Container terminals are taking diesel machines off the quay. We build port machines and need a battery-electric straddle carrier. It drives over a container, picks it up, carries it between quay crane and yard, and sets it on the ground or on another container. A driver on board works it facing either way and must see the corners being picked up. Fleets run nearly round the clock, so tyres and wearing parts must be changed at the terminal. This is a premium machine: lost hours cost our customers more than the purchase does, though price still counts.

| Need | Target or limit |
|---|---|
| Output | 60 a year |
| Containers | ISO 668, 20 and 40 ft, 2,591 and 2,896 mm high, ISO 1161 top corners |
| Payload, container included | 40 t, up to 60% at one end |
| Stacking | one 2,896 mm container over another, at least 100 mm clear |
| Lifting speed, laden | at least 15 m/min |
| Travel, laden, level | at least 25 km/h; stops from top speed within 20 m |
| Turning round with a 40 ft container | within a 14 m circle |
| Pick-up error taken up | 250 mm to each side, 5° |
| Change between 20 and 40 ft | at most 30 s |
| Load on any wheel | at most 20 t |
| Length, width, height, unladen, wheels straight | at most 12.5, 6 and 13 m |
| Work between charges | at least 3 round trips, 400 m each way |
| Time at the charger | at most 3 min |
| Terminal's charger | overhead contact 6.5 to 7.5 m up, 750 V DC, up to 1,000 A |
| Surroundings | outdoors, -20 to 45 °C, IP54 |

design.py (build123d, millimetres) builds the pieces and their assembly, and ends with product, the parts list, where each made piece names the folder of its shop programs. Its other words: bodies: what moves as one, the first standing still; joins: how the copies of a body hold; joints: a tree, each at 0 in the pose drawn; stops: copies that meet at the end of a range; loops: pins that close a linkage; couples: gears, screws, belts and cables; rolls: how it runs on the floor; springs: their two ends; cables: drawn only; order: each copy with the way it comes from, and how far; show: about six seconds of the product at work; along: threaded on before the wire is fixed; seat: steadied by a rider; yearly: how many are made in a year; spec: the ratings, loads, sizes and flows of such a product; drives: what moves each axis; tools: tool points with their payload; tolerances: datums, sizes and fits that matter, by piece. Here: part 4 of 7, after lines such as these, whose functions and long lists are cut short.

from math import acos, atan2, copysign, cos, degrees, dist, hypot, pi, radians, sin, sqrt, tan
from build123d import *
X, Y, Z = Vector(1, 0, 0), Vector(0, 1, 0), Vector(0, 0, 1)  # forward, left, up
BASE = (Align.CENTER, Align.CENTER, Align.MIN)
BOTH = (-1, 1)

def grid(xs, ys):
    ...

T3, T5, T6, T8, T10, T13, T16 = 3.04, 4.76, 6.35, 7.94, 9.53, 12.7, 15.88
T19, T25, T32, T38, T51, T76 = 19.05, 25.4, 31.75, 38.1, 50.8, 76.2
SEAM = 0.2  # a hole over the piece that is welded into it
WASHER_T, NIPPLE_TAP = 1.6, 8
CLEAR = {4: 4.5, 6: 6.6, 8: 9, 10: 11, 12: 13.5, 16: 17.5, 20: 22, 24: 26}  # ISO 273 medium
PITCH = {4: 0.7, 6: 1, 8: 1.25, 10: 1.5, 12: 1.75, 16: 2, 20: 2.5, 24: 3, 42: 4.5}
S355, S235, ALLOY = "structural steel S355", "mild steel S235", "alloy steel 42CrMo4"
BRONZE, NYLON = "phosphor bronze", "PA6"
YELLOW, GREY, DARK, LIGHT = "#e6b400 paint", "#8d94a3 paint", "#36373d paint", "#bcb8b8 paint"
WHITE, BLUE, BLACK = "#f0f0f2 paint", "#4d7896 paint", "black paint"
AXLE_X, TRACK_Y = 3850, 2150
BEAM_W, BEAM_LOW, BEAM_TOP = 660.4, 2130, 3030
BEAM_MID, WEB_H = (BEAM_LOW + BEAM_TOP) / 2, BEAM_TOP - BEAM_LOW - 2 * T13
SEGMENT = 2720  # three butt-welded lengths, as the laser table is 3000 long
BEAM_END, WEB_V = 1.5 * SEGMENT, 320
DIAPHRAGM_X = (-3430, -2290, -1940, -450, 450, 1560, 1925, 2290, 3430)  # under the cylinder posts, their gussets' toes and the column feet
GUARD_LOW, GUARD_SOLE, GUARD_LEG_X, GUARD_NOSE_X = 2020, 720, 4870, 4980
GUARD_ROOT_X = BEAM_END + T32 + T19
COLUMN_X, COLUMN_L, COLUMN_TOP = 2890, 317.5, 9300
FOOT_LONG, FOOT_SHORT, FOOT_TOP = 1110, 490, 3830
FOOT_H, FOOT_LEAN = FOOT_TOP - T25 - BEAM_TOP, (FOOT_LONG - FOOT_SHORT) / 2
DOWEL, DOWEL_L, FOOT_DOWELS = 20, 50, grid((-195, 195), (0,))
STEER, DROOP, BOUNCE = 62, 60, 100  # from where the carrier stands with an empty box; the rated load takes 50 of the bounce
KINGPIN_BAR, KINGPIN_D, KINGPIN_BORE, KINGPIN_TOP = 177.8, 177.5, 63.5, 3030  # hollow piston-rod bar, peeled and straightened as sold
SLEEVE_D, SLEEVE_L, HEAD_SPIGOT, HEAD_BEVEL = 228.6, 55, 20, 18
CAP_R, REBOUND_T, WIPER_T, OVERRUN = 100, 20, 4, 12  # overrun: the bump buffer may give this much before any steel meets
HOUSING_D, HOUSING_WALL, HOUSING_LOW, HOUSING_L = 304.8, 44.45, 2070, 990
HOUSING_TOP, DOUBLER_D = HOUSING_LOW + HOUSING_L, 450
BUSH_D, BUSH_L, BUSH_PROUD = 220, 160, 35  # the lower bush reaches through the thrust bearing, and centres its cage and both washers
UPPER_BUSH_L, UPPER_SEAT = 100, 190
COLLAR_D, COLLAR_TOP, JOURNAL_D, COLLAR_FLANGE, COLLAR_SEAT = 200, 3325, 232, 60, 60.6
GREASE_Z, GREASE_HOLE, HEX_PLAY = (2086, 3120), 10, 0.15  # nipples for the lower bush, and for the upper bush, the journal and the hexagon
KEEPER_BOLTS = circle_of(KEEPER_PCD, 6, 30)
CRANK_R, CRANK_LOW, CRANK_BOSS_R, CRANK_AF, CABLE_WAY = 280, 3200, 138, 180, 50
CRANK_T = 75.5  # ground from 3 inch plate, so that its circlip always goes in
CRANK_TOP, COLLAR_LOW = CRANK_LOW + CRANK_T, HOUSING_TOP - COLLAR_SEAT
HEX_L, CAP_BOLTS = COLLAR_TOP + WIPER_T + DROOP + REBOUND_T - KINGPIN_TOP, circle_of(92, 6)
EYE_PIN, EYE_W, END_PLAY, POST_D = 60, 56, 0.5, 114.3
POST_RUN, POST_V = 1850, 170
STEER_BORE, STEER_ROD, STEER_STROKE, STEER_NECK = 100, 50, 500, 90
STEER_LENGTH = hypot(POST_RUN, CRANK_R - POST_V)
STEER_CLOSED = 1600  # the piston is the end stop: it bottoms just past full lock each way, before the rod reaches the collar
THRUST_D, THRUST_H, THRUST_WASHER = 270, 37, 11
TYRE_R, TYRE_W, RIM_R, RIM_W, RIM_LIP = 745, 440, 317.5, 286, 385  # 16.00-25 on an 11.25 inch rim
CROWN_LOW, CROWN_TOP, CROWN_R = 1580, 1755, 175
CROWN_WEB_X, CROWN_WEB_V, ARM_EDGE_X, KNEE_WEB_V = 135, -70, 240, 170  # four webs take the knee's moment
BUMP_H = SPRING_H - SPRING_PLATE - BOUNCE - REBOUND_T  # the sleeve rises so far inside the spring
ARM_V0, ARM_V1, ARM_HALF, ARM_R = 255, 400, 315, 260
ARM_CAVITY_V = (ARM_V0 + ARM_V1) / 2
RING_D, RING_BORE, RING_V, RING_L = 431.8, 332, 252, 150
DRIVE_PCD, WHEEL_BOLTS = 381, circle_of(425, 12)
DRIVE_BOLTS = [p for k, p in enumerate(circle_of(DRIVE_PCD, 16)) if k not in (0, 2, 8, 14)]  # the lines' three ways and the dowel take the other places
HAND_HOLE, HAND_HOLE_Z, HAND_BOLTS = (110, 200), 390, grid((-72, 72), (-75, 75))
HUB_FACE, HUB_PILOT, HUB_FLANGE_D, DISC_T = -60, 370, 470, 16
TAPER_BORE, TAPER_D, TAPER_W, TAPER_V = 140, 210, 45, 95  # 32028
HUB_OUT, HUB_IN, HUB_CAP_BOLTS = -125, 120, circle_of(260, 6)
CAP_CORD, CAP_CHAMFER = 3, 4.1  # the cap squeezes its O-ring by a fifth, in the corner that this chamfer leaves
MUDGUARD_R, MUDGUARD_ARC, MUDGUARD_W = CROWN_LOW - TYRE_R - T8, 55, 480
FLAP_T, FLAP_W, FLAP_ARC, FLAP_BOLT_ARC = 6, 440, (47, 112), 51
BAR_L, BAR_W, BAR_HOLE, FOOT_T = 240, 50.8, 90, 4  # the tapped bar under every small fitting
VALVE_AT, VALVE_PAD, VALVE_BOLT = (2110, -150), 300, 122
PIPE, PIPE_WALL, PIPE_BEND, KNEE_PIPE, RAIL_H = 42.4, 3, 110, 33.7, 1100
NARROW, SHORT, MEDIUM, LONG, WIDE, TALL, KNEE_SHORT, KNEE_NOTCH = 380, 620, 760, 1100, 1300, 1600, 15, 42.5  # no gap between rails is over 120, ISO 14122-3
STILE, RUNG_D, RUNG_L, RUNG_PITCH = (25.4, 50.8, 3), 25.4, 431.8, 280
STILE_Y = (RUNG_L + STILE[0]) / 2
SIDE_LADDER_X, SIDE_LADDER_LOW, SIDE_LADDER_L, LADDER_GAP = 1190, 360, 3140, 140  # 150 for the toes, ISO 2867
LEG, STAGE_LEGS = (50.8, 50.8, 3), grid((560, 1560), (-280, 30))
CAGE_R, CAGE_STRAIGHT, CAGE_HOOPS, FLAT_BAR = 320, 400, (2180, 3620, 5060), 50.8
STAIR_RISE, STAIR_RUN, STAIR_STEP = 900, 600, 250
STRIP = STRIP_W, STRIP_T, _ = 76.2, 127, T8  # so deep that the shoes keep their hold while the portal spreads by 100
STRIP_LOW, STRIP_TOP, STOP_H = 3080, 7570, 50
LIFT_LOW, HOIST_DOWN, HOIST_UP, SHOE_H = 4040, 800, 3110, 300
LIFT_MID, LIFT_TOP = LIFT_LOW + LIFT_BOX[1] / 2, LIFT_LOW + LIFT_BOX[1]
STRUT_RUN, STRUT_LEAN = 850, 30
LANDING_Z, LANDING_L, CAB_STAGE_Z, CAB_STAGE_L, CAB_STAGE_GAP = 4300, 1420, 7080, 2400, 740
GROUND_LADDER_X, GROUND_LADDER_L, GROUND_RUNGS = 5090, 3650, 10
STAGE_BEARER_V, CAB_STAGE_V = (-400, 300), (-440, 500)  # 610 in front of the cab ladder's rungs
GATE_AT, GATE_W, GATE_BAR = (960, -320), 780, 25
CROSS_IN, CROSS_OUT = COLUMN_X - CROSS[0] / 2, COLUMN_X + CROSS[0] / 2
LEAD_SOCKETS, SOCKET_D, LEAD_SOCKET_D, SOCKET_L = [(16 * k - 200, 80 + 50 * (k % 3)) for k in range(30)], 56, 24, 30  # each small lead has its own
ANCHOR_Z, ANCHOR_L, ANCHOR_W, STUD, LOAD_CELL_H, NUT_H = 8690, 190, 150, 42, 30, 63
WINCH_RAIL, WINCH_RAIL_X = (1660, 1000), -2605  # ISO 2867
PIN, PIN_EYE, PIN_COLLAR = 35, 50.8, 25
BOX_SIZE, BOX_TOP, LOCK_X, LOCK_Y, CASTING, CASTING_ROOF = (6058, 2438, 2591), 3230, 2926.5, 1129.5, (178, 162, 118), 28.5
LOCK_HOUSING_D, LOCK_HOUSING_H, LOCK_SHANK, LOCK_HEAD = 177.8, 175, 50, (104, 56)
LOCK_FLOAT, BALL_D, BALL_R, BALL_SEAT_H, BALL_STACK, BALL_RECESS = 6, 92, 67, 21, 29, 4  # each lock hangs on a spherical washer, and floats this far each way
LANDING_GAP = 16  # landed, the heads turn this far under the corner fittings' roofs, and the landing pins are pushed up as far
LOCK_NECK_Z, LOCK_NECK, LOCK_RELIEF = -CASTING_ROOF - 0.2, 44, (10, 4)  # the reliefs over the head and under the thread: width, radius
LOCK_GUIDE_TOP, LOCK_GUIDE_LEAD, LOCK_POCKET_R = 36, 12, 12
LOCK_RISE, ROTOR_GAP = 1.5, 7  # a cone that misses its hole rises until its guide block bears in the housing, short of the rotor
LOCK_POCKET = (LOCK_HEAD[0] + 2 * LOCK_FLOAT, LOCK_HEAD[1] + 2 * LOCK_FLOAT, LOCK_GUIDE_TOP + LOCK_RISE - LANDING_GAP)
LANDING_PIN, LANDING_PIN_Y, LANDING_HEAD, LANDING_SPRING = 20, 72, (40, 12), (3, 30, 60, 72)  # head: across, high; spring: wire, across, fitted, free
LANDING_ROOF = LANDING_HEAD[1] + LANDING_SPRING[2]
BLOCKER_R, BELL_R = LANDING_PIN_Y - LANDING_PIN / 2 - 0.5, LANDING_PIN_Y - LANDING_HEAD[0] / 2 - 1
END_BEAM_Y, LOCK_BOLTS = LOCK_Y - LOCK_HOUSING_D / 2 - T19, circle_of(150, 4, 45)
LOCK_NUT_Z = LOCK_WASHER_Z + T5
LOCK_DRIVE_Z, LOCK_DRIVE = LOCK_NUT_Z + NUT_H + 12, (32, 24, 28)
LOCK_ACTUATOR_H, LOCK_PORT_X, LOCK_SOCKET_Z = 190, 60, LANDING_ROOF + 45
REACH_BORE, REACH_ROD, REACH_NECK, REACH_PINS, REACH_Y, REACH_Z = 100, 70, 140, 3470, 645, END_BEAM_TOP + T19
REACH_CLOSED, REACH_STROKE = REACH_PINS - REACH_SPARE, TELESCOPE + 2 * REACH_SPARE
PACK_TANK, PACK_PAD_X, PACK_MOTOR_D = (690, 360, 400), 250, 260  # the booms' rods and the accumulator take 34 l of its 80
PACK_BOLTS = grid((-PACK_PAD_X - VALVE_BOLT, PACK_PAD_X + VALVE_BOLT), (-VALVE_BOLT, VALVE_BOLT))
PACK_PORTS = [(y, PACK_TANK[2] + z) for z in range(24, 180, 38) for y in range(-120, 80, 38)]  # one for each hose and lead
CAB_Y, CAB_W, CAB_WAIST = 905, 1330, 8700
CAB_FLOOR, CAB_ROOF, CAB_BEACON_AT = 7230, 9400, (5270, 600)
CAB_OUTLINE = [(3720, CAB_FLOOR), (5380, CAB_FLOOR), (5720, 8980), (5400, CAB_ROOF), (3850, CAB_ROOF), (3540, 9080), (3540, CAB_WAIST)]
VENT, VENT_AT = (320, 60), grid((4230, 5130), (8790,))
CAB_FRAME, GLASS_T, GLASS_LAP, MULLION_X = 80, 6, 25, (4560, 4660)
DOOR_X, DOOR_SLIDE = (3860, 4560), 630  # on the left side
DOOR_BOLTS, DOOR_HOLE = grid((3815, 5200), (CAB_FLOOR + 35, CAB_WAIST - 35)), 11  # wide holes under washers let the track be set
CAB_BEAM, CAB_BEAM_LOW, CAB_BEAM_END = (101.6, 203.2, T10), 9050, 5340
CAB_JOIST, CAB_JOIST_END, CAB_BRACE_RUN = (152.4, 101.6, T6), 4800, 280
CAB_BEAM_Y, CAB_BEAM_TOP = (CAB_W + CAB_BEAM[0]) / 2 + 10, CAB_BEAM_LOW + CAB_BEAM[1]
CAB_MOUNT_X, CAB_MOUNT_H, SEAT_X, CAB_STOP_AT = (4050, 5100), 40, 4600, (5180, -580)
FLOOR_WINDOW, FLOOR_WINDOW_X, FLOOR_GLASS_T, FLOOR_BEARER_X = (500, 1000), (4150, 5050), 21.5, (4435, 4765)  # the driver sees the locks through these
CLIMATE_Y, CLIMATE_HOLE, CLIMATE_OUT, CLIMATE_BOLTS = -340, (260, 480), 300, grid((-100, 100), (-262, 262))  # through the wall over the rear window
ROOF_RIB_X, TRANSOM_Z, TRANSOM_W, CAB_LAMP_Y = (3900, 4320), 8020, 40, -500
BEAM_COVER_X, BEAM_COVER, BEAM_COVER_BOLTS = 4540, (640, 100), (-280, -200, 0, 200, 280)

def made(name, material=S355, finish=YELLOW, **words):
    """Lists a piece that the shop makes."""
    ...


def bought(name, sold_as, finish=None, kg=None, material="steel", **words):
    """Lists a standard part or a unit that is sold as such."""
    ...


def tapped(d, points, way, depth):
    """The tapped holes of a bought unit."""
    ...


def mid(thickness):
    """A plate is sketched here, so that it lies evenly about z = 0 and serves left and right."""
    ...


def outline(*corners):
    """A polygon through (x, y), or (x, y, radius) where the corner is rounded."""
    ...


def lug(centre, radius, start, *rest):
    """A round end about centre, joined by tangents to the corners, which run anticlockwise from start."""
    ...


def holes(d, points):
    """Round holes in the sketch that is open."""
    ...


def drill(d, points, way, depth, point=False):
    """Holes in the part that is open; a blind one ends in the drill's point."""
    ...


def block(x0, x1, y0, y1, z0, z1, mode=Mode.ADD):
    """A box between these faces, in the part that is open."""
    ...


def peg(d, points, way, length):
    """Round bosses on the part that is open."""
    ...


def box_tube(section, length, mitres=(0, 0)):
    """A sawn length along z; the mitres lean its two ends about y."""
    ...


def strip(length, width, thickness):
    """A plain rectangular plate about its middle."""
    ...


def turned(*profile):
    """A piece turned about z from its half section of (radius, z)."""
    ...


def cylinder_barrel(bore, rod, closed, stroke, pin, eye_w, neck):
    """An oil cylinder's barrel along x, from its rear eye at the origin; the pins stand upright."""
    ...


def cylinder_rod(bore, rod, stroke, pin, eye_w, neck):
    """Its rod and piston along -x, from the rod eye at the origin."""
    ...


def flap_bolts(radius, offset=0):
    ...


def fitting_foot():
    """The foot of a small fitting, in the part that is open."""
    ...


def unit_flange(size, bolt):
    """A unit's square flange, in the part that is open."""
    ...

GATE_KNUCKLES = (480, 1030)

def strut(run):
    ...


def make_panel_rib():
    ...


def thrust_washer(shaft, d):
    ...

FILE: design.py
@made("Lock housing")
def make_lock_housing():  # it lands on the corner fitting
    bore, recess, floor = LOCK_SHANK / 2 + LOCK_FLOAT, (BALL_D + SEAM) / 2, LOCK_HOUSING_H - BALL_RECESS
    with BuildPart() as p:
        add(turned((bore, LANDING_GAP), (LOCK_HOUSING_D / 2, LANDING_GAP), (LOCK_HOUSING_D / 2, LOCK_HOUSING_H), (recess + 0.5, LOCK_HOUSING_H), (recess, LOCK_HOUSING_H - 0.5),
                   (recess, floor), (bore, floor)))
        with BuildSketch(Plane.XY.offset(LANDING_GAP)):  # the guide block floats in this pocket, and cannot turn with the lock
            RectangleRounded(*LOCK_POCKET[:2], LOCK_POCKET_R)
        extrude(amount=LOCK_POCKET[2], mode=Mode.SUBTRACT)
        drill(12, [(x, y, LOCK_HOUSING_H) for x, y in LOCK_BOLTS], -Z, 34, point=True)
        drill(LANDING_PIN, [(0, LANDING_PIN_Y, LANDING_GAP)], Z, LOCK_HOUSING_H)
    return p.part


@made("Landing pin", "stainless steel 304", "stainless steel")
def make_landing_pin():  # its head lies in a notch of the lock's rotor until the corner fitting lifts it out
    r, (across, high), tip, top = LANDING_PIN / 2 - 0.1, LANDING_HEAD, -LOCK_HOUSING_H, LANDING_ROOF - LANDING_GAP - 2
    return turned((0, tip), (r - 2, tip), (r, tip + 2), (r, 0), (across / 2 - 1, 0), (across / 2, 1), (across / 2, high), (r, high), (r, top - 1), (r - 1, top), (0, top))


@made("Landing spring", "stainless steel 304", "stainless steel")
def make_landing_spring():
    wire, across, fitted, _ = LANDING_SPRING
    return turned((across / 2 - wire, 0), (across / 2, 0), (across / 2, fitted), (across / 2 - wire, fitted))


@bought("Lock seat", "conical seat DIN 6319 D 56, hardened", "blackened steel", 0.55)
def make_lock_seat():
    return turned((28, 0), (BALL_D / 2, 0), (BALL_D / 2, BALL_SEAT_H), (41, BALL_SEAT_H), (28, BALL_SEAT_H - 13 * tan(radians(30))))


@bought("Spherical washer", "spherical washer DIN 6319 C 50, hardened", "blackened steel", 0.43)
def make_spherical_washer():  # about the origin of its seat
    centre = BALL_SEAT_H - 41 * tan(radians(30)) + BALL_R / cos(radians(30))
    with BuildPart() as p:
        Cylinder(BALL_D / 2, BALL_STACK, align=BASE)
        with Locations((0, 0, centre)):
            Sphere(BALL_R, mode=Mode.INTERSECT)
        drill(LOCK_SHANK, [(0, 0, 0)], Z, BALL_STACK)
    return p.part


LOCK_RELIEFS = [(18, LOCK_NUT_Z), (LOCK_NECK / 2, LOCK_NECK_Z)]  # radius and lower edge


@made("Twistlock", ALLOY, "blackened steel", threads=[{"male": True, "d": STUD, "pitch": PITCH[STUD], "from": [0, 0, LOCK_DRIVE_Z], "to": [0, 0, LOCK_NUT_Z + LOCK_RELIEF[0]]}])
def make_twistlock():  # head to ISO 1161
    neck, shank, top, (width, radius) = LOCK_NECK_Z, LOCK_SHANK / 2 - 0.1, LOCK_DRIVE_Z + LOCK_DRIVE[2], LOCK_RELIEF
    with BuildPart() as p:
        add(turned((0, neck - 50), (14, neck - 50), (LOCK_HEAD[0] / 2, neck - 14), (LOCK_HEAD[0] / 2, neck), (shank, neck), (shank, LOCK_NUT_Z),
                   (STUD / 2, LOCK_NUT_Z), (STUD / 2, LOCK_DRIVE_Z - 3), (18, LOCK_DRIVE_Z), (LOCK_DRIVE[0] / 2, LOCK_DRIVE_Z), (LOCK_DRIVE[0] / 2, top), (0, top)))
        for floor, z in LOCK_RELIEFS:
            add(turned((floor, z, radius), (LOCK_SHANK, z), (LOCK_SHANK, z + width), (floor, z + width, radius)), mode=Mode.SUBTRACT)
        for s in BOTH:
            block(*sorted((s * LOCK_HEAD[1] / 2, s * 60)), -60, 60, neck - 50, neck, Mode.SUBTRACT)
            block(*sorted((s * LOCK_DRIVE[1] / 2, s * 20)), -20, 20, LOCK_DRIVE_Z + 2, top, Mode.SUBTRACT)
    return p.part


@made("Lock guide block", ALLOY, "blackened steel")
def make_lock_guide_block():  # stands on the head and has its outline: it centres the lock in the ISO 1161 opening, so that the head comes out again
    bore, rim, low, top = LOCK_SHANK / 2 + 0.1, LOCK_HEAD[0] / 2, LOCK_NECK_Z, LOCK_GUIDE_TOP
    with BuildPart() as p:
        add(turned((bore + 1, low), (rim - LOCK_GUIDE_LEAD, low), (rim, low + LOCK_GUIDE_LEAD), (rim, top - 1), (rim - 1, top), (bore + 1, top), (bore, top - 1), (bore, low + 1)))
        block(-LOCK_HEAD[0], LOCK_HEAD[0], -LOCK_HEAD[1] / 2, LOCK_HEAD[1] / 2, low, top, Mode.INTERSECT)
    return p.part


@made("Lock washer", BRONZE, "bronze")
def make_lock_washer():
    return thrust_washer(LOCK_SHANK, 76)


LOCK_ACTUATOR = "hydraulic twistlock actuator 90 degrees, 160 bar, 150 N m, with floating coupling, blocking ring, and locked, unlocked and landed switches"


@bought("Lock actuator", LOCK_ACTUATOR, DARK, 9)
def make_lock_actuator():  # the landed switch sits in the roof of the tower over the landing pin
    low, rim, tower = LOCK_DRIVE_Z + ROTOR_GAP - LOCK_HOUSING_H, LOCK_HOUSING_D / 2 - 1, [(0, LANDING_PIN_Y, 0)]
    with BuildPart() as p:
        add(turned((0, 0), (rim, 0), (rim, T19), (60, T19), (60, low + 18), (46, low + 24), (46, LOCK_ACTUATOR_H), (0, LOCK_ACTUATOR_H)))
        peg(LANDING_HEAD[0] + 12, tower, Z, LANDING_ROOF + 10)
        peg(18, tower, Z, LOCK_SOCKET_Z)  # keyed socket for the three switches
        for s in BOTH:
            peg(50, [(s * 38, 0, LOCK_ACTUATOR_H - 30)], X * s, 35)  # rack pistons
            peg(18, [(s * LOCK_PORT_X, 0, LOCK_ACTUATOR_H - 20)], Z, 20)  # ports
        add(turned((0, 0), (BLOCKER_R + 1, 0), (BLOCKER_R + 1, LANDING_HEAD[1]), (53, LANDING_HEAD[1]), (53, low + 9), (30.1, low + 9), (30.1, low + 39.9), (35.1, low + 39.9),
                   (35.1, low + 60.1), (0, low + 60.1)), mode=Mode.SUBTRACT)
        drill(LANDING_HEAD[0] + 1, tower, Z, LANDING_ROOF)
        drill(CLEAR[12], [(x, y, 0) for x, y in LOCK_BOLTS], Z, T19)
    return p.part


@bought("Lock actuator rotor", LOCK_ACTUATOR, "steel", 2.9)
def make_lock_actuator_rotor():  # a bell over the nut, with the blocking ring at its rim: one notch for locked, one for unlocked
    low = LOCK_DRIVE_Z + ROTOR_GAP - LOCK_HOUSING_H
    with BuildPart() as p:
        add(turned((0, low), (47, low), (47, 1), (BLOCKER_R, 1), (BLOCKER_R, LANDING_HEAD[1] - 1), (BELL_R, LANDING_HEAD[1] - 1), (BELL_R, low + 8), (30, low + 8),
                   (30, low + 40), (35, low + 40), (35, low + 60), (0, low + 60)))
        drill(LANDING_HEAD[0] + 1, [(0, LANDING_PIN_Y, 0), (LANDING_PIN_Y, 0, 0)], Z, LANDING_HEAD[1])
        block(-LOCK_DRIVE[1] / 2 - 0.1, LOCK_DRIVE[1] / 2 + 0.1, -17, 17, low, low + LOCK_DRIVE[2], Mode.SUBTRACT)
    return p.part


REACH_CYLINDER = "hydraulic cylinder 100/70 x 3086, run differentially at 80 bar, eyes for 35 mm pins, with 20 and 40 ft switches and shock valves that open at 35 kN"


@bought("Telescope cylinder barrel", REACH_CYLINDER, "#c4c6cc paint", 75)
def make_telescope_cylinder_barrel():
    return cylinder_barrel(REACH_BORE, REACH_ROD, REACH_CLOSED, REACH_STROKE, PIN, PIN_EYE, REACH_NECK)


@bought("Telescope cylinder rod", REACH_CYLINDER, "chrome", 105)
def make_telescope_cylinder_rod():
    return cylinder_rod(REACH_BORE, REACH_ROD, REACH_STROKE, PIN, PIN_EYE, REACH_NECK)


@bought("Spreader power pack", "hydraulic power pack 650 V 15 kW, up to 160 bar or 75 l/min, with 80 l tank, relief valves, and CAN valves for shift, telescope and locks", DARK, 290)
def make_spreader_power_pack():
    (length, width, height), back = PACK_TANK, VALVE_PAD / 2 - 10
    with BuildPart() as p:
        Box(2 * PACK_PAD_X + VALVE_PAD, VALVE_PAD, T13, align=BASE)
        drill(CLEAR[12], [(x, y, 0) for x, y in PACK_BOLTS], Z, T13)
        block(-length / 2, length / 2, back - width, back, T13, height)
        peg(PACK_MOTOR_D, [(length / 2, -40, height + PACK_MOTOR_D / 2 - 10)], -X, 500)  # motor and pump
        block(-length / 2, 190 - length / 2, -150, 100, height, height + 200)  # valves and terminal box
        peg(24, [(-length / 2, y, z) for y, z in PACK_PORTS], -X, 10)
    return p.part


@bought("Accumulator", "bladder accumulator 20 l, 210 bar, on a foot", "#1f3f8f paint", 70)
def make_accumulator():
    with BuildPart() as p:
        unit_flange(VALVE_PAD, VALVE_BOLT)
        add(turned((0, T13), (50, T13), (50, 130), (110, 160), (140, 220), (140, 600), (110, 660), (40, 690), (0, 690)))
    return p.part


@bought("Container", "ISO 668 freight container 1CC, 20 ft, empty", "#1d5a86 paint", 2200, prop=True)
def make_container():
    (length, width, height), (cx, cy, cz) = BOX_SIZE, CASTING
    def ribs(half, wall):
        count = round(2 * half / 278)
        pitch = 2 * half / count
        return [(k * pitch - half + along * pitch, wall - deep) for k in range(count) for along, deep in ((0.12, 36), (0.37, 0), (0.62, 0), (0.87, 36))]
    side, end = ribs(length / 2 - cx, width / 2 - 8), ribs(width / 2 - cy, length / 2 - 8)
    with BuildPart() as p:
        with BuildSketch(Plane.XY.offset(20 - height)):
            add(outline(*[(a, -b) for a, b in side], *[(b, a) for a, b in end], *[(-a, b) for a, b in side], *[(-b, -a) for a, b in end]))
        extrude(amount=height - 45)
        for low, high in ((15 - height, 170 - height), (-85, -20)):
            block(4 - length / 2, length / 2 - 4, 4 - width / 2, width / 2 - 4, low, high)
        for e, s in grid(BOTH, BOTH):
            with Locations((e * (length - cx) / 2, s * (width - cy) / 2, -height)):
                Box(cx, cy, height, align=BASE)
        block(cx - length / 2, length / 2 - cx, 50 - width / 2, width / 2 - 50, 170 - height, -85, Mode.SUBTRACT)
        with BuildSketch(Plane.XY.offset(-20)):  # the roof's pressings
            with GridLocations(209, 0, 25, 1):
                SlotOverall(2050, 100, rotation=90)
        extrude(amount=-20, mode=Mode.SUBTRACT)
        locks = grid((-LOCK_X, LOCK_X), (-LOCK_Y, LOCK_Y))
        drill(130, [(x, y, -CASTING_ROOF) for x, y in locks], -Z, cz - CASTING_ROOF - 15)
        with BuildSketch():
            with Locations(*locks):
                SlotOverall(124.5, 63.5)
        extrude(amount=-CASTING_ROOF, mode=Mode.SUBTRACT)
    return p.part


# ---------------------------------------------------------------- cab
def cab_edge(k):
    """Start, direction and length of a stretch of the cab's outline."""
    a, b = Vector(CAB_OUTLINE[k]), Vector(CAB_OUTLINE[(k + 1) % len(CAB_OUTLINE)])
    return a, (b - a).normalized(), (b - a).length


def on_slope(k, z, inset=0):
    start, run, _ = cab_edge(k)
    return start.X + (z - start.Y) * run.X / run.Y + inset, z


def side_window(grow, rear=None, front=None):
    low, high, frame = CAB_FLOOR + CAB_FRAME - grow, CAB_WAIST - CAB_FRAME + grow, CAB_FRAME - grow
    back = [(rear - grow, z) if rear else on_slope(6, z, frame) for z in (high, low)]
    ahead = [(front + grow, z) if front else on_slope(1, z, -frame) for z in (low, high)]
    return outline(*[(*c, 40) for c in back + ahead])


def brow_window(grow):
    return outline((5410 - 1.6 * grow, 9270 + 3 * grow, 20), (5410 - 1.6 * grow, 8790 - 2.4 * grow, 20), (5640 + 1.5 * grow, 8970, 20))


def cab_side(*openings, bolts=()):
    with BuildPart() as p:
        with BuildSketch(mid(T5)):
            add(outline(*CAB_OUTLINE[:2], on_slope(1, CAB_WAIST), CAB_OUTLINE[6]))
            for opening in openings:
                add(opening, mode=Mode.SUBTRACT)
            if bolts:
                holes(DOOR_HOLE, bolts)
        extrude(amount=T5)
    return p.part


def cab_panel(k, t, window=False):
    length = cab_edge(k)[2]
    with BuildPart() as p:
        with BuildSketch(mid(t)):
            Rectangle(length, CAB_W)
            if window:
                RectangleRounded(length - 2 * CAB_FRAME, CAB_W - 2 * CAB_FRAME, 40, mode=Mode.SUBTRACT)
        extrude(amount=t)
    return p.part


def pane(sketch):
    with BuildPart() as p:
        with BuildSketch(mid(GLASS_T)):
            add(sketch)
        extrude(amount=GLASS_T)
    return p.part


def end_pane(k):
    a, b = cab_edge(k)[2] / 2 - CAB_FRAME + GLASS_LAP, CAB_W / 2 - CAB_FRAME + GLASS_LAP
    return pane(outline((-a, -b, 40), (a, -b, 40), (a, b, 40), (-a, b, 40)))


@made("Cab window side", S235, WHITE)
def make_cab_window_side():
    with BuildSketch() as quarter:
        add(side_window(0, rear=MULLION_X[1]))
        with Locations((MULLION_X[1], TRANSOM_Z)):
            Rectangle(2 * CAB_W, TRANSOM_W, mode=Mode.SUBTRACT)
    return cab_side(side_window(0, front=MULLION_X[0]), quarter.sketch)


@made("Cab door side", S235, WHITE)
def make_cab_door_side():
    return cab_side(side_window(0, *DOOR_X), side_window(0, rear=MULLION_X[1]), bolts=DOOR_BOLTS)


@made("Cab upper side", S235, WHITE)
def make_cab_upper_side():
    with BuildPart() as p:
        with BuildSketch(mid(T5)):
            add(outline(on_slope(1, CAB_WAIST), *CAB_OUTLINE[2:]))
            add(brow_window(0), mode=Mode.SUBTRACT)
            with Locations(*VENT_AT):
                RectangleRounded(*VENT, 10, mode=Mode.SUBTRACT)
        extrude(amount=T5)
    return p.part


@bought("Cab vent", "push-in outlet louvre 320 x 60 with non-return flap", "black plastic", 0.3, "ASA")
def make_cab_vent():  # lets out the fresh air that the climate unit brings in
    wide, high = VENT
    with BuildPart() as p:
        with BuildSketch():
            RectangleRounded(wide + 30, high + 30, 15)
        extrude(amount=6)
        with BuildSketch():
            RectangleRounded(wide + 0.08, high + 0.08, 10)
        extrude(amount=-15)
        with Locations(*[(x, y, 6) for x, y in grid((-wide / 4, wide / 4), (-18, 0, 18))]):
            Box(wide / 2 - 20, 10, 36, mode=Mode.SUBTRACT)
    return p.part


@made("Cab floor", S235, WHITE)
def make_cab_floor():
    middle = (CAB_OUTLINE[0][0] + CAB_OUTLINE[1][0]) / 2
    with BuildPart() as p:
        with BuildSketch(mid(T6)):
            Rectangle(cab_edge(0)[2], CAB_W)
            with Locations(*[(x - middle, 0) for x in FLOOR_WINDOW_X]):
                RectangleRounded(*FLOOR_WINDOW, 40, mode=Mode.SUBTRACT)
        extrude(amount=T6)
    return p.part


@made("Cab floor bearer", S235, WHITE)
def make_cab_floor_bearer():  # carries the seat between the floor's windows
    return box_tube(LEG, CAB_W)


@made("Cab front", S235, WHITE)
def make_cab_front():
    return cab_panel(1, T5, True)


@made("Cab brow", S235, WHITE)
def make_cab_brow():
    return cab_panel(2, T5, True)


@made("Cab roof", S235, WHITE)
def make_cab_roof():
    return cab_panel(3, T3)


@made("Roof rib", S235, WHITE, folder="panel_rib")
def make_roof_rib():
    return make_panel_rib()


@made("Cab shoulder", S235, WHITE)
def make_cab_shoulder():
    return cab_panel(4, T3)


@made("Cab neck", S235, WHITE)
def make_cab_neck():
    with BuildPart() as p:
        with BuildSketch(mid(T6)):
            Rectangle(cab_edge(5)[2], CAB_W)
            holes(CABLE_WAY, [(0, 0)])
            with Locations((0, CLIMATE_Y)):
                RectangleRounded(*CLIMATE_HOLE, 20, mode=Mode.SUBTRACT)
            holes(8, [(x, CLIMATE_Y + y) for x, y in CLIMATE_BOLTS])
        extrude(amount=T6)
    return p.part


@made("Cab back", S235, WHITE)
def make_cab_back():
    return cab_panel(6, T5, True)


@bought("Cab grommet", "cable grommet for a 50 mm hole", "black rubber", 0.015, "rubber EPDM")
def make_cab_grommet():
    hole = CABLE_WAY / 2 + 0.04
    return turned((hole - 3, -3), (hole + 6, -3), (hole + 6, 0), (hole, 0), (hole, T6 + 6), (hole - 3, T6 + 6))


GLASS, TINT = "laminated safety glass 6 mm, green tinted, cut to shape", "#33453f clear"


@bought("Side glass", GLASS, TINT, material="glass")
def make_side_glass():
    return pane(side_window(GLASS_LAP, front=MULLION_X[0]))


@bought("Quarter glass", GLASS, TINT, material="glass")
def make_quarter_glass():
    return pane(side_window(GLASS_LAP, rear=MULLION_X[1]))


@bought("Brow side glass", GLASS, TINT, material="glass")
def make_brow_side_glass():
    return pane(brow_window(12))


@bought("Windscreen", GLASS, TINT, material="glass")
def make_windscreen():
    return end_pane(1)

@bought("Brow glass", GLASS, TINT, material="glass")
def make_brow_glass():
    return end_pane(2)


@bought("Rear glass", GLASS, TINT, material="glass")
def make_rear_glass():
    return end_pane(6)


@bought("Floor glass", "walk-on laminated safety glass 21.5 mm, cut to shape", TINT, material="glass")
def make_floor_glass():
    with BuildPart() as p:
        with BuildSketch():
            RectangleRounded(FLOOR_WINDOW[0] + 2 * GLASS_LAP, FLOOR_WINDOW[1] + 2 * GLASS_LAP, 40)
        extrude(amount=FLOOR_GLASS_T)
    return p.part


@bought("Climate unit", "through-wall cab air conditioner 650 V: heater 5 kW with thermostat and thermal cut-out, cooler 4 kW with outside condenser and guarded fans, "
        "fresh air filter and flange seal", BLACK, 38, "aluminium 5052-H32")
def make_climate_unit():  # z points outdoors; 5 kW keep the cab 40 K over the air outside
    (high, wide), inside = CLIMATE_HOLE, 160
    with BuildPart() as p:
        with BuildSketch(Plane.XY.offset(-inside)):
            RectangleRounded(high - 4, wide - 4, 20)
        extrude(amount=inside + CLIMATE_OUT)
        Box(high + 50, wide + 80, FOOT_T, align=BASE)
        drill(CLEAR[8], [(x, y, 0) for x, y in CLIMATE_BOLTS], Z, FOOT_T)
        drill(200, [(0, s * wide / 4, CLIMATE_OUT) for s in BOTH], -Z, 15)  # condenser fans
        with Locations(*[(0, s * wide / 2, z) for s, z in grid(BOTH, range(70, 260, 45))]):  # inlets for the condenser and for fresh air
            Box(180, 24, 25, mode=Mode.SUBTRACT)
        drill(70, [(-60, y, -inside) for y in range(-165, 166, 110)], Z, 15)  # nozzles
        peg(40, [(2 - high / 2, 0, CLIMATE_OUT / 2)], -X, SOCKET_L + 2)  # keyed
    return p.part


@bought("Wiper", "windscreen wiper with its motor, 24 V 50 W", BLACK, 1.6)
def make_wiper():
    with BuildPart() as p:
        fitting_foot()
        block(-55, 55, -BAR_W / 2, BAR_W / 2, FOOT_T, 50)
        block(-8, 8, -760, 0, 20, 32)
        block(-5, 5, -1050, -450, GLASS_T - T19, 20)
    return p.part


DOOR = "glazed sliding cab door 760 x 1370 with its track, seals and latch"
DOOR_Z, DOOR_TAPS = (CAB_FLOOR + 50, CAB_WAIST - 50), [(x, z, 0) for x, z in DOOR_BOLTS]


@bought("Door track", DOOR, "black paint", 14, "aluminium 6063-T6", threads=tapped(8, DOOR_TAPS, -Z, 16))
def make_door_track():
    (low, high), start, end = DOOR_Z, DOOR_X[0] - 30, DOOR_X[1] + 30 + DOOR_SLIDE
    with BuildPart() as p:
        block(start - 30, end + 30, low - 30, high + 30, -45, 0)
        block(start + 10, end - 10, low + 10, high - 10, -45, 0, Mode.SUBTRACT)
        block(MULLION_X[1] - 30, end + 30, low, high, -8, 0, Mode.SUBTRACT)  # clears the quarter glass
        block(start, end, low, high, -36.2, -11.8, Mode.SUBTRACT)
        drill(8, DOOR_TAPS, -Z, 16)
    return p.part


@bought("Door leaf", DOOR, TINT, 26, "glass")
def make_door_leaf():
    with BuildPart() as p:
        block(DOOR_X[0] - 30, DOOR_X[1] + 30, DOOR_Z[0] + 0.1, DOOR_Z[1] - 0.1, -36, -12)
        block(DOOR_X[0] + 30, DOOR_X[0] + 55, DOOR_Z[0] + 700, DOOR_Z[0] + 900, -70, 20)  # handles
    return p.part


SEAT = "driver's seat on a 180 degree turntable with worm geared motor 24 V 8 A, with steering wheel, pedals, joystick and display"


@bought("Seat base", SEAT, BLACK, 35)
def make_seat_base():
    with BuildPart() as p:
        unit_flange(VALVE_PAD, VALVE_BOLT)
        add(turned((0, T13), (110, T13), (110, 100), (60, 100), (60, 130), (80, 130), (80, 150), (0, 150)))
    return p.part


@bought("Seat", SEAT, "black plastic", 70, "PP")
def make_seat():
    with BuildPart() as p:
        add(turned((60.1, 100.1), (110, 100.1), (110, 330), (0, 330), (0, 150.1), (80.1, 150.1), (80.1, 129.9), (60.1, 129.9)))
        with BuildSketch(Plane.XZ):
            add(outline((-260, 330), (240, 330), (250, 460, 40), (-150, 440), (-240, 1180, 40), (-340, 1170, 40)))
        extrude(amount=240, both=True)
        for s in BOTH:
            block(-200, 300, s * 290 - 50, s * 290 + 50, 380, 660)  # consoles
        block(230, 380, -130, 130, 250, 340)  # drive and brake pedals
        peg(36, [(230, -290, 660)], Z, 150)  # joystick
        peg(50, [(240, 290, 640)], Vector(1, -1.5, 2), 300)
        peg(280, [(340, 140, 840)], Vector(-1, 0, 2), 30)  # steering wheel
    return p.part


@made("Cab hanger", S235, WHITE)
def make_cab_hanger():
    with BuildPart() as p:
        with BuildSketch(mid(T13)):
            add(lug((0, 0), 45, (-130, CAB_W / 2 - CAB_BEAM_Y), (130, CAB_W / 2 - CAB_BEAM_Y)))
            holes(CLEAR[12], [(0, 0)])
        extrude(amount=T13)
    return p.part


@bought("Cab mount", "rubber buffer 90 x 40 with M12 stud and M12 socket, 5 kN", "black rubber", 0.6, "rubber NR",
        threads=[*tapped(12, [(0, 0, CAB_MOUNT_H)], -Z, 26), {"male": True, "d": 12, "pitch": PITCH[12], "from": [0, 0, 0], "to": [0, 0, -16]}])
def make_cab_mount():
    return turned((0, -16), (6, -16), (6, 0), (45, 0), (45, CAB_MOUNT_H), (6, CAB_MOUNT_H), (6, CAB_MOUNT_H - 26), (0, CAB_MOUNT_H - 26))


@made("Cab beam")
def make_cab_beam():
    with BuildPart() as p:
        add(box_tube(CAB_BEAM, CAB_BEAM_END - CROSS_OUT))
        drill(8, [(CAB_BEAM[0] / 2, 0, BEAM_COVER_X + x - CROSS_OUT) for x in BEAM_COVER_BOLTS], -X, CAB_BEAM[2])
    return p.part


@made("Cab beam cover", S235)
def make_cab_beam_cover():
    with BuildPart() as p:
        add(strip(*BEAM_COVER, T5))
        drill(CLEAR[8], [(x, 0, T5 / 2) for x in BEAM_COVER_BOLTS], -Z, T5)
    return p.part


@made("Mount pad")
def make_mount_pad():
    with BuildPart() as p:
        with BuildSketch(mid(T19)):
            RectangleRounded(CAB_BEAM[0], CAB_BEAM[0], 20)
            holes(12, [(0, 0)])
        extrude(amount=T19)
    return p.part


@made("Cab beam cap")
def make_cab_beam_cap():
    with BuildPart() as p:
        with BuildSketch(mid(T5)):
            RectangleRounded(*CAB_BEAM[:2], 2 * CAB_BEAM[2])
        extrude(amount=T5)
    return p.part


@made("Cab joist")
def make_cab_joist():
    return box_tube(CAB_JOIST, CAB_JOIST_END - CROSS_OUT, (0, 45))


@made("Cab brace")
def make_cab_brace():
    return strut(CAB_BRACE_RUN)


# ---------------------------------------------------------------- where the pieces go, in the order of assembly
M8, M12, M24 = "Bolt M8, nylon patch", "Bolt M12, thread lock", "Frame bolt, thread lock"
PLACES, BODIES, JOINS = {}, {"frame": []}, []
JOINTS, STOPS, LOOPS, COUPLES, SPRINGS, DRIVES, CABLES = [], [], [], [], [], [], []


def copies(name, piece):
    return [place * piece for place in PLACES[name]]


class Module:
    """A sub-assembly with its own origin; sx and sy of -1 lay it out mirrored, for the other end or side."""

    def __init__(self, name, body="frame", origin=(0, 0, 0), sx=1, sy=1):
        self.name, self.body, self.origin, self.sx, self.sy, self.steps = name, body, Vector(origin), sx, sy, []

    def way(self, v):
        v = Vector(v)
        return Vector(v.X * self.sx, v.Y * self.sy, v.Z)

    def point(self, p):
        return self.origin + self.way(p)

    def view(self, origin=(0, 0, 0), sx=1, sy=1, body=None):
        """The same sub-assembly, seen from another origin."""
        other = self.part(self.name, origin, sx, sy, body)
        other.steps = self.steps
        return other

    def part(self, name, origin=(0, 0, 0), sx=1, sy=1, body=None):
        """A sub-assembly that is built aside."""
        return Module(name, body or self.body, self.point(origin), self.sx * sx, self.sy * sy)

    def flat(self, at, u=X, v=Y):
        """The place of a plate whose x and y lie along u and v."""
        return Plane(self.point(at), self.way(u), self.way(u).cross(self.way(v))).location

    def along(self, at, axis=Z, u=None):
        """The place of a turned or sawn piece whose z lies along axis."""
        u = u or (Y if abs(Vector(axis).normalized().X) > 0.99 else X)
        return Plane(self.point(at), self.way(u), self.way(axis)).location

    def copy(self, piece, place, body=None, **joins):
        PLACES.setdefault(piece, []).append(place)
        name = f"{piece}-{len(PLACES[piece])}"
        BODIES.setdefault(body or self.body, []).append(name)
        for kind, others in joins.items():
            JOINS.extend([name, other, kind] for other in ([others] if isinstance(others, str) else others))
        return name

    def step(self, names, come, travel=None):
        """come: the way the copies come from, or a list of moves from their place outward."""
        if not self.steps:
            self.steps.append({"put": names})
        elif isinstance(come, list):
            self.steps.append({"put": names, "path": [list(self.way(move)) for move in come]})
        else:
            self.steps.append({"put": names, "from": list(self.way(come).normalized()), "travel": travel or 2500})
        return names

    def put(self, piece, place, come=Z, travel=None, **joins):
        return self.step([self.copy(piece, place, **joins)], come, travel)[0]

    def put_all(self, piece, places, come=Z, travel=None, **joins):
        return self.step([self.copy(piece, place, **joins) for place in places], come, travel)

    def bolts(self, piece, points, head=Z, come=None, travel=None, body=None):
        return self.put_all(piece, [self.along(p, head) for p in points], come or head, travel, body=body)

    def fit(self, other, come=Z, travel=None):
        first = not self.steps
        self.step(["@" + other.name], come, travel)
        self.steps.insert(0 if first else -1, {"group": other.name, "steps": other.steps})

    def joint(self, name, kind, on, moves, at, axis, span=None, **words):
        JOINTS.append({"name": name, "type": kind, "on": on, "moves": moves, "at": list(self.point(at)), "axis": list(axis), **words})
        if span:
            JOINTS[-1]["range"] = list(span)

    def ram(self, name, on, moved, base, eye, span):
        """The joints of a cylinder between two pins; gives the bodies of its barrel and rod."""
        barrel, rod = f"{name} barrel", f"{name} rod"
        self.joint(f"{name} swing", "hinge", on, barrel, base, Z, (-6, 6))  # the pin has no stop; the range is what the linkage uses
        self.joint(f"{name} stroke", "slide", barrel, rod, eye, self.way(eye - base).normalized(), span)
        LOOPS.append({"between": [rod, moved], "at": list(self.point(eye)), "axis": list(Z)})
        return barrel, rod

    def stops(self, joint, *ends):
        STOPS.extend({"joint": joint, "at": at, "between": [a, b]} for at, a, b in ends)


ROLLING = []


def end_guard(side, end):
    u = side.part(f"{side.name} {'front' if end > 0 else 'rear'} guard", sx=end)
    root = u.put("Guard root", u.flat((GUARD_ROOT_X - T19 / 2, 0, GUARD_LOW), Y, Z))
    soffit = u.put("Guard soffit", u.flat(((GUARD_ROOT_X + GUARD_LEG_X) / 2, 0, GUARD_LOW + T6 / 2)), X, weld=root)
    back = u.put("Guard back", u.flat((GUARD_LEG_X + T6 / 2, 0, (GUARD_LOW + GUARD_SOLE) / 2 + T6), Z, Y), X, weld=soffit)
    walls = [u.put("Guard side", u.flat((GUARD_ROOT_X, s * (WEB_V - T6 / 2), GUARD_LOW), X, Z), Y * s, weld=[root, soffit, back]) for s in BOTH]
    walls.append(u.put("Guard nose", u.along((GUARD_NOSE_X, 0, (BEAM_TOP + GUARD_SOLE) / 2)), X, weld=walls))
    u.put("Guard sole", u.flat((GUARD_NOSE_X, 0, GUARD_SOLE + T6 / 2)), -Z, weld=[*walls, back])
    u.back, u.walls = back, walls
    u.lid = u.put("Guard lid", u.flat((GUARD_NOSE_X, 0, BEAM_TOP - T6 / 2)), Z, weld=[*walls, root])
    return u


def guide(u, piece, low, stop_z, bases):
    """Welds a strip for the shoes on the inner face of a column or its foot, and gives its stop."""
    strip = u.put(piece, u.along((0, (BEAM_W + STRIP_T) / 2, low)), Y, 300, weld=bases)
    return u.put("Hoist stop", u.flat((0, BEAM_W / 2 + STRIP_T + T19 / 2, stop_z), X, Z), Y, 300, weld=strip)


def side_beam(u):
    """The welded box with its kingpin housings, column feet and cylinder posts."""
    def flanges(z, come, *under):
        middle = u.put("Side flange middle", u.flat((0, 0, z)), come, weld=[n for row in under for n in row[1]])
        ends = [u.put("Side flange end", u.flat((e * SEGMENT, 0, z), X * e), come, weld=[middle, *(n for row in under for n in row[e + 1])]) for e in BOTH]
        return [ends[0], middle, ends[1]]
    floor = flanges(BEAM_LOW + T13 / 2, Z)
    u.housings = [u.put("Kingpin housing", u.along((k * AXLE_X, 0, HOUSING_LOW), Z, -Y), weld=floor[k + 1]) for k in (-1, 0, 1)]
    inner = [[], [], []]
    for x in DIAPHRAGM_X:
        k = round(x / SEGMENT) + 1
        inner[k].append(u.put("Diaphragm", u.flat((x, 0, BEAM_MID), Y, Z), weld=floor[k]))
    deck = flanges(BEAM_TOP - T13 / 2, Z, inner, [[h] for h in u.housings])  # the diaphragms hold it down under the cylinder posts
    webs = [[], [], []]
    for row, s in enumerate(BOTH):  # the second web shuts the box, and is welded from outside only
        for k in range(3):
            webs[k].append(u.put("Inner end web" if s > 0 and k != 1 else "Side web", u.flat(((k - 1) * SEGMENT, s * (WEB_V - T10 / 2), BEAM_MID), X if k else -X, Z), Y * s,
                                 weld=[floor[k], deck[k], *(inner[k] if s < 0 else []), *([webs[k - 1][row]] if k else [])]))
    u.floor, u.webs, u.deck, u.low_stops, u.feet = floor, webs, deck, {}, {}
    for k, (plates, z, out) in grid(range(3), ((floor, BEAM_LOW, -Z), (deck, BEAM_TOP, Z))):
        u.put("Housing doubler", u.flat(Vector((k - 1) * AXLE_X, 0, z) + out * T25 / 2), out, 200, weld=[plates[k], u.housings[k]])
    for k in range(3):
        u.put_all("Spring apron", [u.flat(((k - 1) * AXLE_X, s * (DOUBLER_D / 2 + T10), BEAM_LOW), X, Z) for s in BOTH], -Z, 300, weld=floor[k])
    for e in BOTH:
        w = u.view(sx=e)
        w.put("Side end plate", w.flat((BEAM_END + T32 / 2, 0, BEAM_MID), Y, Z), X, weld=[floor[e + 1], deck[e + 1], *webs[e + 1]])
        cheeks = w.put_all("Foot cheek", [w.flat((COLUMN_X, s * (BEAM_W - T13) / 2, BEAM_TOP), X, Z) for s in BOTH], weld=deck[e + 1])
        top = u.feet[e] = w.put("Foot top", w.flat((COLUMN_X, 0, FOOT_TOP - T25 / 2)), weld=cheeks)
        u.low_stops[e] = guide(w.view((COLUMN_X, 0, 0)), "Foot guide strip", STRIP_LOW, LIFT_MID - SHOE_H / 2 - HOIST_DOWN - STOP_H / 2, [cheeks[1], top])
        for s in BOTH:
            up = Vector(-s * FOOT_LEAN, 0, FOOT_H).normalized()
            out = Vector(s * up.Z, 0, abs(up.X))
            w.put("Foot slope", w.flat(Vector(COLUMN_X + s * FOOT_LONG / 2, 0, BEAM_TOP) - out * T13 / 2, up, Y), out, 800, weld=[*cheeks, top])
    u.posts = []
    for x, toward in ((POST_RUN - AXLE_X, -1), (POST_RUN, -1), (AXLE_X - POST_RUN, 1)):
        plate = deck[0 if x < 0 else 2]
        u.posts.append(u.put("Cylinder post", u.along((x, POST_V, BEAM_TOP)), weld=plate))
        u.put("Post gusset", u.flat((x + toward * POST_D / 2, POST_V, BEAM_TOP), X * toward, Z), weld=[plate, u.posts[-1]])


def wheel_leg(w, tag, flap):
    """Kingpin, arm, hub and wheel of one station; flap: the end of the mudguard that has the rubber."""
    u, wheel = w.part(f"{tag} leg", body=f"{tag} leg"), f"{tag} wheel"
    hub = Vector(0, 0, TYRE_R)
    axle = lambda v, way=Y: u.along(hub + Y * v, way, Z)
    around = lambda points, v: [hub + Vector(b, v, a) for a, b in points]
    floor = u.put("Crown floor", u.flat((0, 0, CROWN_LOW + T25 / 2)))
    kingpin = u.put("Kingpin", u.along((0, 0, CROWN_LOW + T25), Z, Y), weld=floor)
    webs = []
    for piece, x, v in (("Crown web", CROWN_WEB_X, CROWN_WEB_V), ("Crown knee web", ARM_EDGE_X, KNEE_WEB_V)):
        webs += u.put_all(piece, [u.flat((s * x, (ARM_V1 - T19 + v) / 2, (CROWN_LOW + CROWN_TOP) / 2), Y, Z) for s in BOTH], weld=floor)
    sleeve = u.put("Kingpin sleeve", u.along((0, 0, CROWN_TOP - SLEEVE_L)), press=kingpin)
    top = u.put("Crown top", u.flat((0, 0, CROWN_TOP - T25 / 2)), weld=[sleeve, *webs])
    u.put("Kingpin head", u.along((0, 0, KINGPIN_TOP), Z, Y), weld=kingpin)
    near = u.put("Arm tyre plate", u.flat(hub + Y * (ARM_V0 + T19 / 2), X, Z), -Z, weld=floor)
    ring = u.put("Arm ring", axle(RING_V), Y, weld=near)
    edges = u.put_all("Arm edge", [u.flat((s * ARM_EDGE_X, ARM_CAVITY_V, (CROWN_LOW + TYRE_R) / 2), Z, Y) for s in BOTH], Y, weld=[near, floor])
    u.put("Arm back plate", u.flat(hub + Y * (ARM_V1 - T19 / 2), X, Z), Y, weld=[floor, top, ring, *edges, *webs])
    guard_at = hub + Y * (ARM_V0 - MUDGUARD_W / 2)
    u.put("Mudguard", u.flat(guard_at, Z, X * flap), -Y, weld=[near, floor])
    u.put("Mud flap", u.flat(guard_at, Z, X * flap), X * flap)
    spots, out = flap_bolts(MUDGUARD_R + T8 + FLAP_T)
    out = Vector(flap * out.Y, 0, out.X)
    for piece, lift in (("Washer M8", 0), (M8, WASHER_T)):
        u.put_all(piece, [u.along(guard_at + Vector(flap * b, v, a) + out * lift, out, Y) for a, b, v in spots], out)
    if "middle" in tag:
        idler = u.part(f"{tag} idler")
        flange = idler.put("Idler flange", axle(RING_V))
        spindle = idler.put("Idler spindle", axle(0), -Y, weld=flange)
        cups = idler.part(f"{tag} hub", body=wheel)
        body = cups.put("Idler hub", axle(0))
        for s in BOTH:
            cups.step([cups.copy("Hub bearing cup", axle(s * (TAPER_V - TAPER_W), Y * s), press=body),
                       cups.copy("Hub bearing cone", axle(s * (TAPER_V - TAPER_W), Y * s), idler.body)], Y * s)
        cups.put("Hub seal", axle(HUB_IN - 15), Y, press=body)
        idler.fit(cups, -Y)
        idler.put("Hub lock nut", axle(-TAPER_V, -Y), -Y)
        idler.put("Cap O-ring", axle(HUB_OUT + 0.4 * CAP_CORD), -Y, body=wheel)
        idler.put("Idler cap", axle(HUB_OUT), -Y, body=wheel)
        idler.bolts(M12, around(HUB_CAP_BOLTS, HUB_OUT - 14), -Y, body=wheel)
        u.fit(idler, -Y)
    else:
        u.put("Dowel", u.along(hub + Vector(0, RING_V - DOWEL_L / 2, -DRIVE_PCD / 2), Y), -Y, 100, press=ring)
        unit = u.step([u.copy("Wheel motor", axle(0)), u.copy("Wheel drive hub", axle(0), wheel)], -Y)
        DRIVES.append({"joint": wheel, "by": unit, "rated": 15000, "peak": 27000, "speed": 640, "brake": True})
    u.bolts("Drive bolt, thread lock", around(DRIVE_BOLTS, RING_V + RING_L), Y)
    u.put("Hand hole cover", u.flat(hub + Vector(0, ARM_V1 + T3 / 2, HAND_HOLE_Z), X, Z), Y, 100)
    u.bolts(M8, [hub + Vector(x, ARM_V1 + T3, HAND_HOLE_Z + z) for x, z in HAND_BOLTS], Y, travel=40)
    tyre = u.step([u.copy("Rim", axle(0), wheel), u.copy("Tyre", axle(0), wheel)], -Y)[1]
    u.bolts("Wheel bolt", around(WHEEL_BOLTS, HUB_FACE - DISC_T), -Y, body=wheel)
    u.bump = u.put("Bump buffer", u.flat((0, 0, CROWN_TOP + BUMP_H + REBOUND_T / 2)), glue=sleeve)
    u.spring = u.put("Rubber spring", u.along((0, 0, CROWN_TOP)), body="frame")
    w.joint(wheel, "hinge", u.body, wheel, hub, Y)
    ROLLING.append([wheel, tyre])
    return u


def wheel_station(side, k, tag):
    """One steered, sprung wheel; in its own view the steering cylinder lies toward -x."""
    w = side.view((k * AXLE_X, 0, 0), sx=1 if k > 0 else -1)
    crank_body = f"{tag} crank"
    lower = w.put("Kingpin bush", w.along((0, 0, HOUSING_LOW - BUSH_PROUD), Z, -Y), -Z, press=side.housings[k + 1])
    w.put("Upper kingpin bush", w.along((0, 0, HOUSING_TOP - UPPER_SEAT)), press=side.housings[k + 1])
    w.put("Kingpin thrust bearing", w.along((0, 0, HOUSING_LOW - THRUST_H)), -Z, press=lower)
    leg = wheel_leg(w, tag, 1 if k == 0 else -1)
    w.fit(leg, -Z)
    collar = w.put("Crank collar", w.along((0, 0, COLLAR_LOW), Z, -Y), body=crank_body)
    for s in BOTH:
        w.put("Crank keeper", w.flat((0, 0, HOUSING_TOP + T13 / 2), X, Y * s))
    w.bolts(M12, [(x, y, HOUSING_TOP + T13) for x, y in KEEPER_BOLTS])
    u = w.part(crank_body, body=crank_body)
    crank = u.put("Steering crank", u.flat((0, 0, CRANK_LOW + CRANK_T / 2), Y, X), press=collar)
    pin = u.put("Crank pin", u.along((0, CRANK_R, CRANK_TOP)), weld=crank)
    w.fit(u, Z)
    w.put("Crank circlip", w.along((0, 0, CRANK_TOP + END_PLAY), Z, Y), body=crank_body, snap=collar)
    wiper = w.put("Head wiper", w.flat((0, 0, COLLAR_TOP + WIPER_T / 2), Y, X), body=crank_body, glue=collar)
    w.step([w.copy("Grease nipple", w.along((0, -d / 2, z), -Y), body) for d, z, body in zip((HOUSING_D, COLLAR_D), GREASE_Z, ("frame", crank_body))], -Y, 400)
    stop = w.part(f"{tag} cap", body=leg.body)
    cap = stop.put("Kingpin cap", stop.flat((0, 0, KINGPIN_TOP + HEX_L + T19 / 2), Y, X))
    buffer = stop.put("Rebound buffer", stop.flat((0, 0, KINGPIN_TOP + HEX_L - REBOUND_T / 2), Y, X), -Z, 100, glue=cap)
    w.fit(stop, Z, 300)
    w.bolts(M12, [(b, a, KINGPIN_TOP + HEX_L + T19) for a, b in CAP_BOLTS], body=leg.body)
    post, eye = Vector(-POST_RUN, POST_V, CRANK_TOP + EYE_W / 2), Vector(0, CRANK_R, CRANK_TOP + EYE_W / 2)
    run = (eye - post).normalized()
    closed = STEER_CLOSED - STEER_LENGTH
    barrel_body, rod_body = w.ram(f"{tag} steering cylinder", "frame", crank_body, post, eye, (closed, closed + STEER_STROKE))
    unit = w.step([w.copy("Steering cylinder barrel", w.along(post, Z, run), barrel_body), w.copy("Steering cylinder rod", w.along(eye, Z, run), rod_body)],
                  [Z * 100, X * 2000] if k else [Z * 100, Y * 60, X * 1700, Z * 600])
    w.put("Eye circlip", w.along(post + Z * (EYE_W / 2 + END_PLAY)), Z, 100, snap=side.posts[k + 1])
    w.put("Eye circlip", w.along(eye + Z * (EYE_W / 2 + END_PLAY)), body=crank_body, snap=pin)
    w.joint(f"{tag} steering", "hinge", "frame", crank_body, (0, 0, HOUSING_TOP - COLLAR_SEAT / 2), Z, (-STEER, STEER))
    w.joint(f"{tag} suspension", "slide", crank_body, leg.body, (0, 0, CRANK_LOW), Z, (-DROOP, BOUNCE))  # a leg droops where the ground falls away under it
    w.stops(f"{tag} suspension", (-DROOP, buffer, wiper), (BOUNCE, leg.bump, leg.spring))
    SPRINGS.append({"copy": leg.spring, "from": [leg.body, list(w.point((0, 0, CROWN_TOP)))], "to": ["frame", list(w.point((0, 0, HOUSING_LOW - THRUST_H)))]})
    # The crank gives the peak up to 40 degrees, and no more than the rated torque at full lock
    DRIVES.append({"joint": f"{tag} steering", "by": unit, "rated": 15000, "peak": 25000, "speed": 20})


def bar(u, at, out, run, base):
    """Welds a tapped bar on at this point of a face, and gives the seat for a fitting."""
    u.put("Mounting bar", u.flat(Vector(at) + out * T19 / 2, run, out.cross(run)), out, 300, weld=base)
    return Vector(at) + out * T19, out, run


def fitting(u, seat, *pieces, come=None):
    at, out, run = seat
    u.step([u.copy(piece, u.along(at, out, run)) for piece in pieces], come or out, 120)
    u.bolts(M8, [at + out * FOOT_T + run * s * BAR_HOLE for s in BOTH], out, come, 40)


RAILS = {"Narrow": (NARROW, RAIL_H), "Short": (SHORT, RAIL_H), "Medium": (MEDIUM, RAIL_H), "Long": (LONG, RAIL_H), "Wide": (WIDE, RAIL_H), "Tall": (SHORT, TALL), "Winch": WINCH_RAIL}


def rail(u, kind, at, run, base, pitch=RAIL_H / 2):
    """A bent handrail with its knee rails; at is the middle between its feet."""
    knee, (width, height) = "Short" if kind == "Tall" else kind, RAILS[kind]
    start = Vector(at) - run * width / 2
    w = u.part(f"{kind.lower()} rail {len(PLACES.get(f'{kind} rail', [])) + 1}")
    top = w.put(f"{kind} rail", w.flat(at, run, Z), weld=base)
    w.put_all(f"{knee} knee rail", [w.along(start + Z * k * pitch, run, Z) for k in range(1, round(height / pitch))], -Z, height, weld=top)
    u.fit(w)


def brace(u, piece, corner, run, come, bases):
    """A strut from an upright face to the underside of a beam, which meet at corner."""
    a = radians(STRUT_LEAN)
    u.put(piece, u.along(Vector(corner) - Z * run * tan(a), (cos(a), 0, sin(a)), (-sin(a), 0, cos(a))), come, 300, weld=bases)


def ladder(u, stile, length, foot, up, across, rungs):
    """Two stiles and their rungs, from the middle of the foot."""
    foot, face = Vector(foot), across.cross(up)
    stiles = u.put_all(stile, [u.along(foot + across * s * STILE_Y, up, across) for s in BOTH])
    u.put_all("Rung", [u.along(foot + up * (30 + k * RUNG_PITCH) - across * RUNG_L / 2, across, up) for k in rungs], face, 200, weld=stiles)
    u.step([u.copy("Stile cap", u.along(foot + across * s * STILE_Y + up * (length + T3 / 2), up, across), weld=name) for s, name in zip(BOTH, stiles)], up, 50)
    return stiles


def cage(u, foot, up, back, across, stiles, rings, strap, sides):
    """Hoops at their heights along a ladder, with three straps behind the climber and one on each of these sides."""
    rings, hoops = list(rings), []
    for s, piece in rings:
        tie = u.put("Cage tie", u.flat(foot + up * s + back * (STILE[1] + T6) / 2, across, up), back, 200, weld=stiles)
        hoops.append(u.put(piece, u.flat(foot + up * s + back * (STILE[1] / 2 - CAGE_STRAIGHT), back, across), -back, 800, weld=tie))
    centre = foot + up * (rings[0][0] + rings[-1][0]) / 2 + back * (STILE[1] / 2 - CAGE_STRAIGHT)
    reach = sqrt((CAGE_R - T6) ** 2 - (FLAT_BAR / 2) ** 2) - T5 / 2
    places = [u.flat(centre + (across * sin(t) - back * cos(t)) * reach, up, across * cos(t) + back * sin(t)) for t in map(radians, (-52, 0, 52))]
    places += [u.flat(centre + back * 90 + across * s * (CAGE_R - T6 - T5 / 2), up, back) for s in sides]
    u.put_all(strap, places, up, 3200, weld=hoops)


def cab_stage(u, face, bearers):
    """The stage at the cab's door, railed all round, with a gate at the ladder's well."""
    start, end, middle, outer = face + CAB_STAGE_GAP, face + CAB_STAGE_L, sum(CAB_STAGE_V) / 2, STAGE_BEARER_V[0]
    stage = u.put("Cab stage", u.flat(((start + end) / 2, middle, CAB_STAGE_Z), Y, Z), weld=bearers)
    u.put("Stage toe board", u.flat((end - T5 / 2, middle, CAB_STAGE_Z), Y, Z), weld=stage)
    for v, bearer in zip(STAGE_BEARER_V, bearers):
        rail(u, "Short", (face + 60 + SHORT / 2, v, CAB_STAGE_Z - T5), X, bearer)
    rail(u, "Long", (start + 40 + LONG / 2, outer, CAB_STAGE_Z), X, stage)
    rail(u, "Narrow", (end - 40 - NARROW / 2, outer, CAB_STAGE_Z), X, stage)
    rail(u, "Medium", (end - 40, CAB_STAGE_V[1] - 40 - MEDIUM / 2, CAB_STAGE_Z), Y, stage)
    hinge = Vector(*GATE_AT, CAB_STAGE_Z)
    shut = hinge + Vector(-(GATE_BAR + PIPE) / 2, GATE_W - GATE_BAR / 2 - 5)
    post = u.put("Gate post", u.along(shut), weld=stage)
    u.put("Gate post cap", u.flat(shut + Z * (RAIL_H + T3 / 2)), weld=post)
    gate = u.step([u.copy("Gate hinge", u.along(hinge, Z, Y), weld=stage), u.copy("Gate leaf", u.along(hinge, Z, Y), "gate")], Z)
    u.joint("gate", "hinge", "frame", "gate", hinge + Z * GATE_KNUCKLES[0], Z, (0, 90), holds_by=gate)
    u.stops("gate", (0, gate[1], post), (90, *gate))


def wall_ladder(u, x, bases):
    """The ladder on the outer face of a side frame."""
    steps, v = u.part(f"{u.name} ladder"), -WEB_V - LADDER_GAP
    stiles = ladder(steps, "Side stile", SIDE_LADDER_L, (x, v - STILE[1] / 2, SIDE_LADDER_LOW), Z, X, range(12))
    for s, stile, base in zip(BOTH, stiles, bases):
        steps.put_all("Ladder stand-off", [steps.along((x + s * STILE_Y, v, z), Y) for z in (BEAM_LOW + 120, BEAM_TOP - 120)], Y, 200, weld=[stile, base])
    u.fit(steps, -Y)


def ground_ladder(u):
    """The driver's ladder, up to the place on the left front guard where the stair begins."""
    plates = u.put_all("Nose step", [u.flat((GUARD_NOSE_X, 0, z - T10 / 2)) for z in (BEAM_TOP, GUARD_SOLE + RUNG_PITCH)], -Y, 300, weld=[u.walls[0], u.walls[2]])
    steps, low = u.part(f"{u.name} ladder"), BEAM_TOP - RUNG_D / 2 - 30 - (GROUND_RUNGS - 1) * RUNG_PITCH
    stiles = ladder(steps, "Ground stile", GROUND_LADDER_L, (GROUND_LADDER_X, -WEB_V - LADDER_GAP - STILE[1] / 2, low), Z, X, range(GROUND_RUNGS))
    JOINS.extend([stile, plate, "weld"] for stile, plate in grid(stiles, plates))
    u.fit(steps, -Y)
    rail(u, "Narrow", (GROUND_LADDER_X + STILE_Y - 15, -235, BEAM_TOP), Vector(-1, 12, 0).normalized(), [plates[0], u.lid])


def stair(u, top, way, size, pieces, bases):
    """A steep stair down from the middle of a deck's end; pieces: its stringer and its two handrails."""
    top, across, (rise, run) = Vector(top), Z.cross(way), size
    steps = round(rise / STAIR_STEP)
    stringers = u.put_all(pieces[0], [u.flat(top + across * s * (RUNG_L + T6) / 2, way, Z) for s in BOTH], Z, weld=bases)
    u.put_all("Rung", [u.along(top + way * (40 + k * (run - 40) / steps) - Z * k * rise / steps - across * RUNG_L / 2, across, Z) for k in range(1, steps)], Z, 200, weld=stringers)
    for s, stringer, piece in zip(BOTH, stringers, pieces[1:]):
        u.put(piece, u.flat(top + across * s * (RUNG_L / 2 + T6 + PIPE / 2), way, Z), Z, weld=stringer)
    return stringers
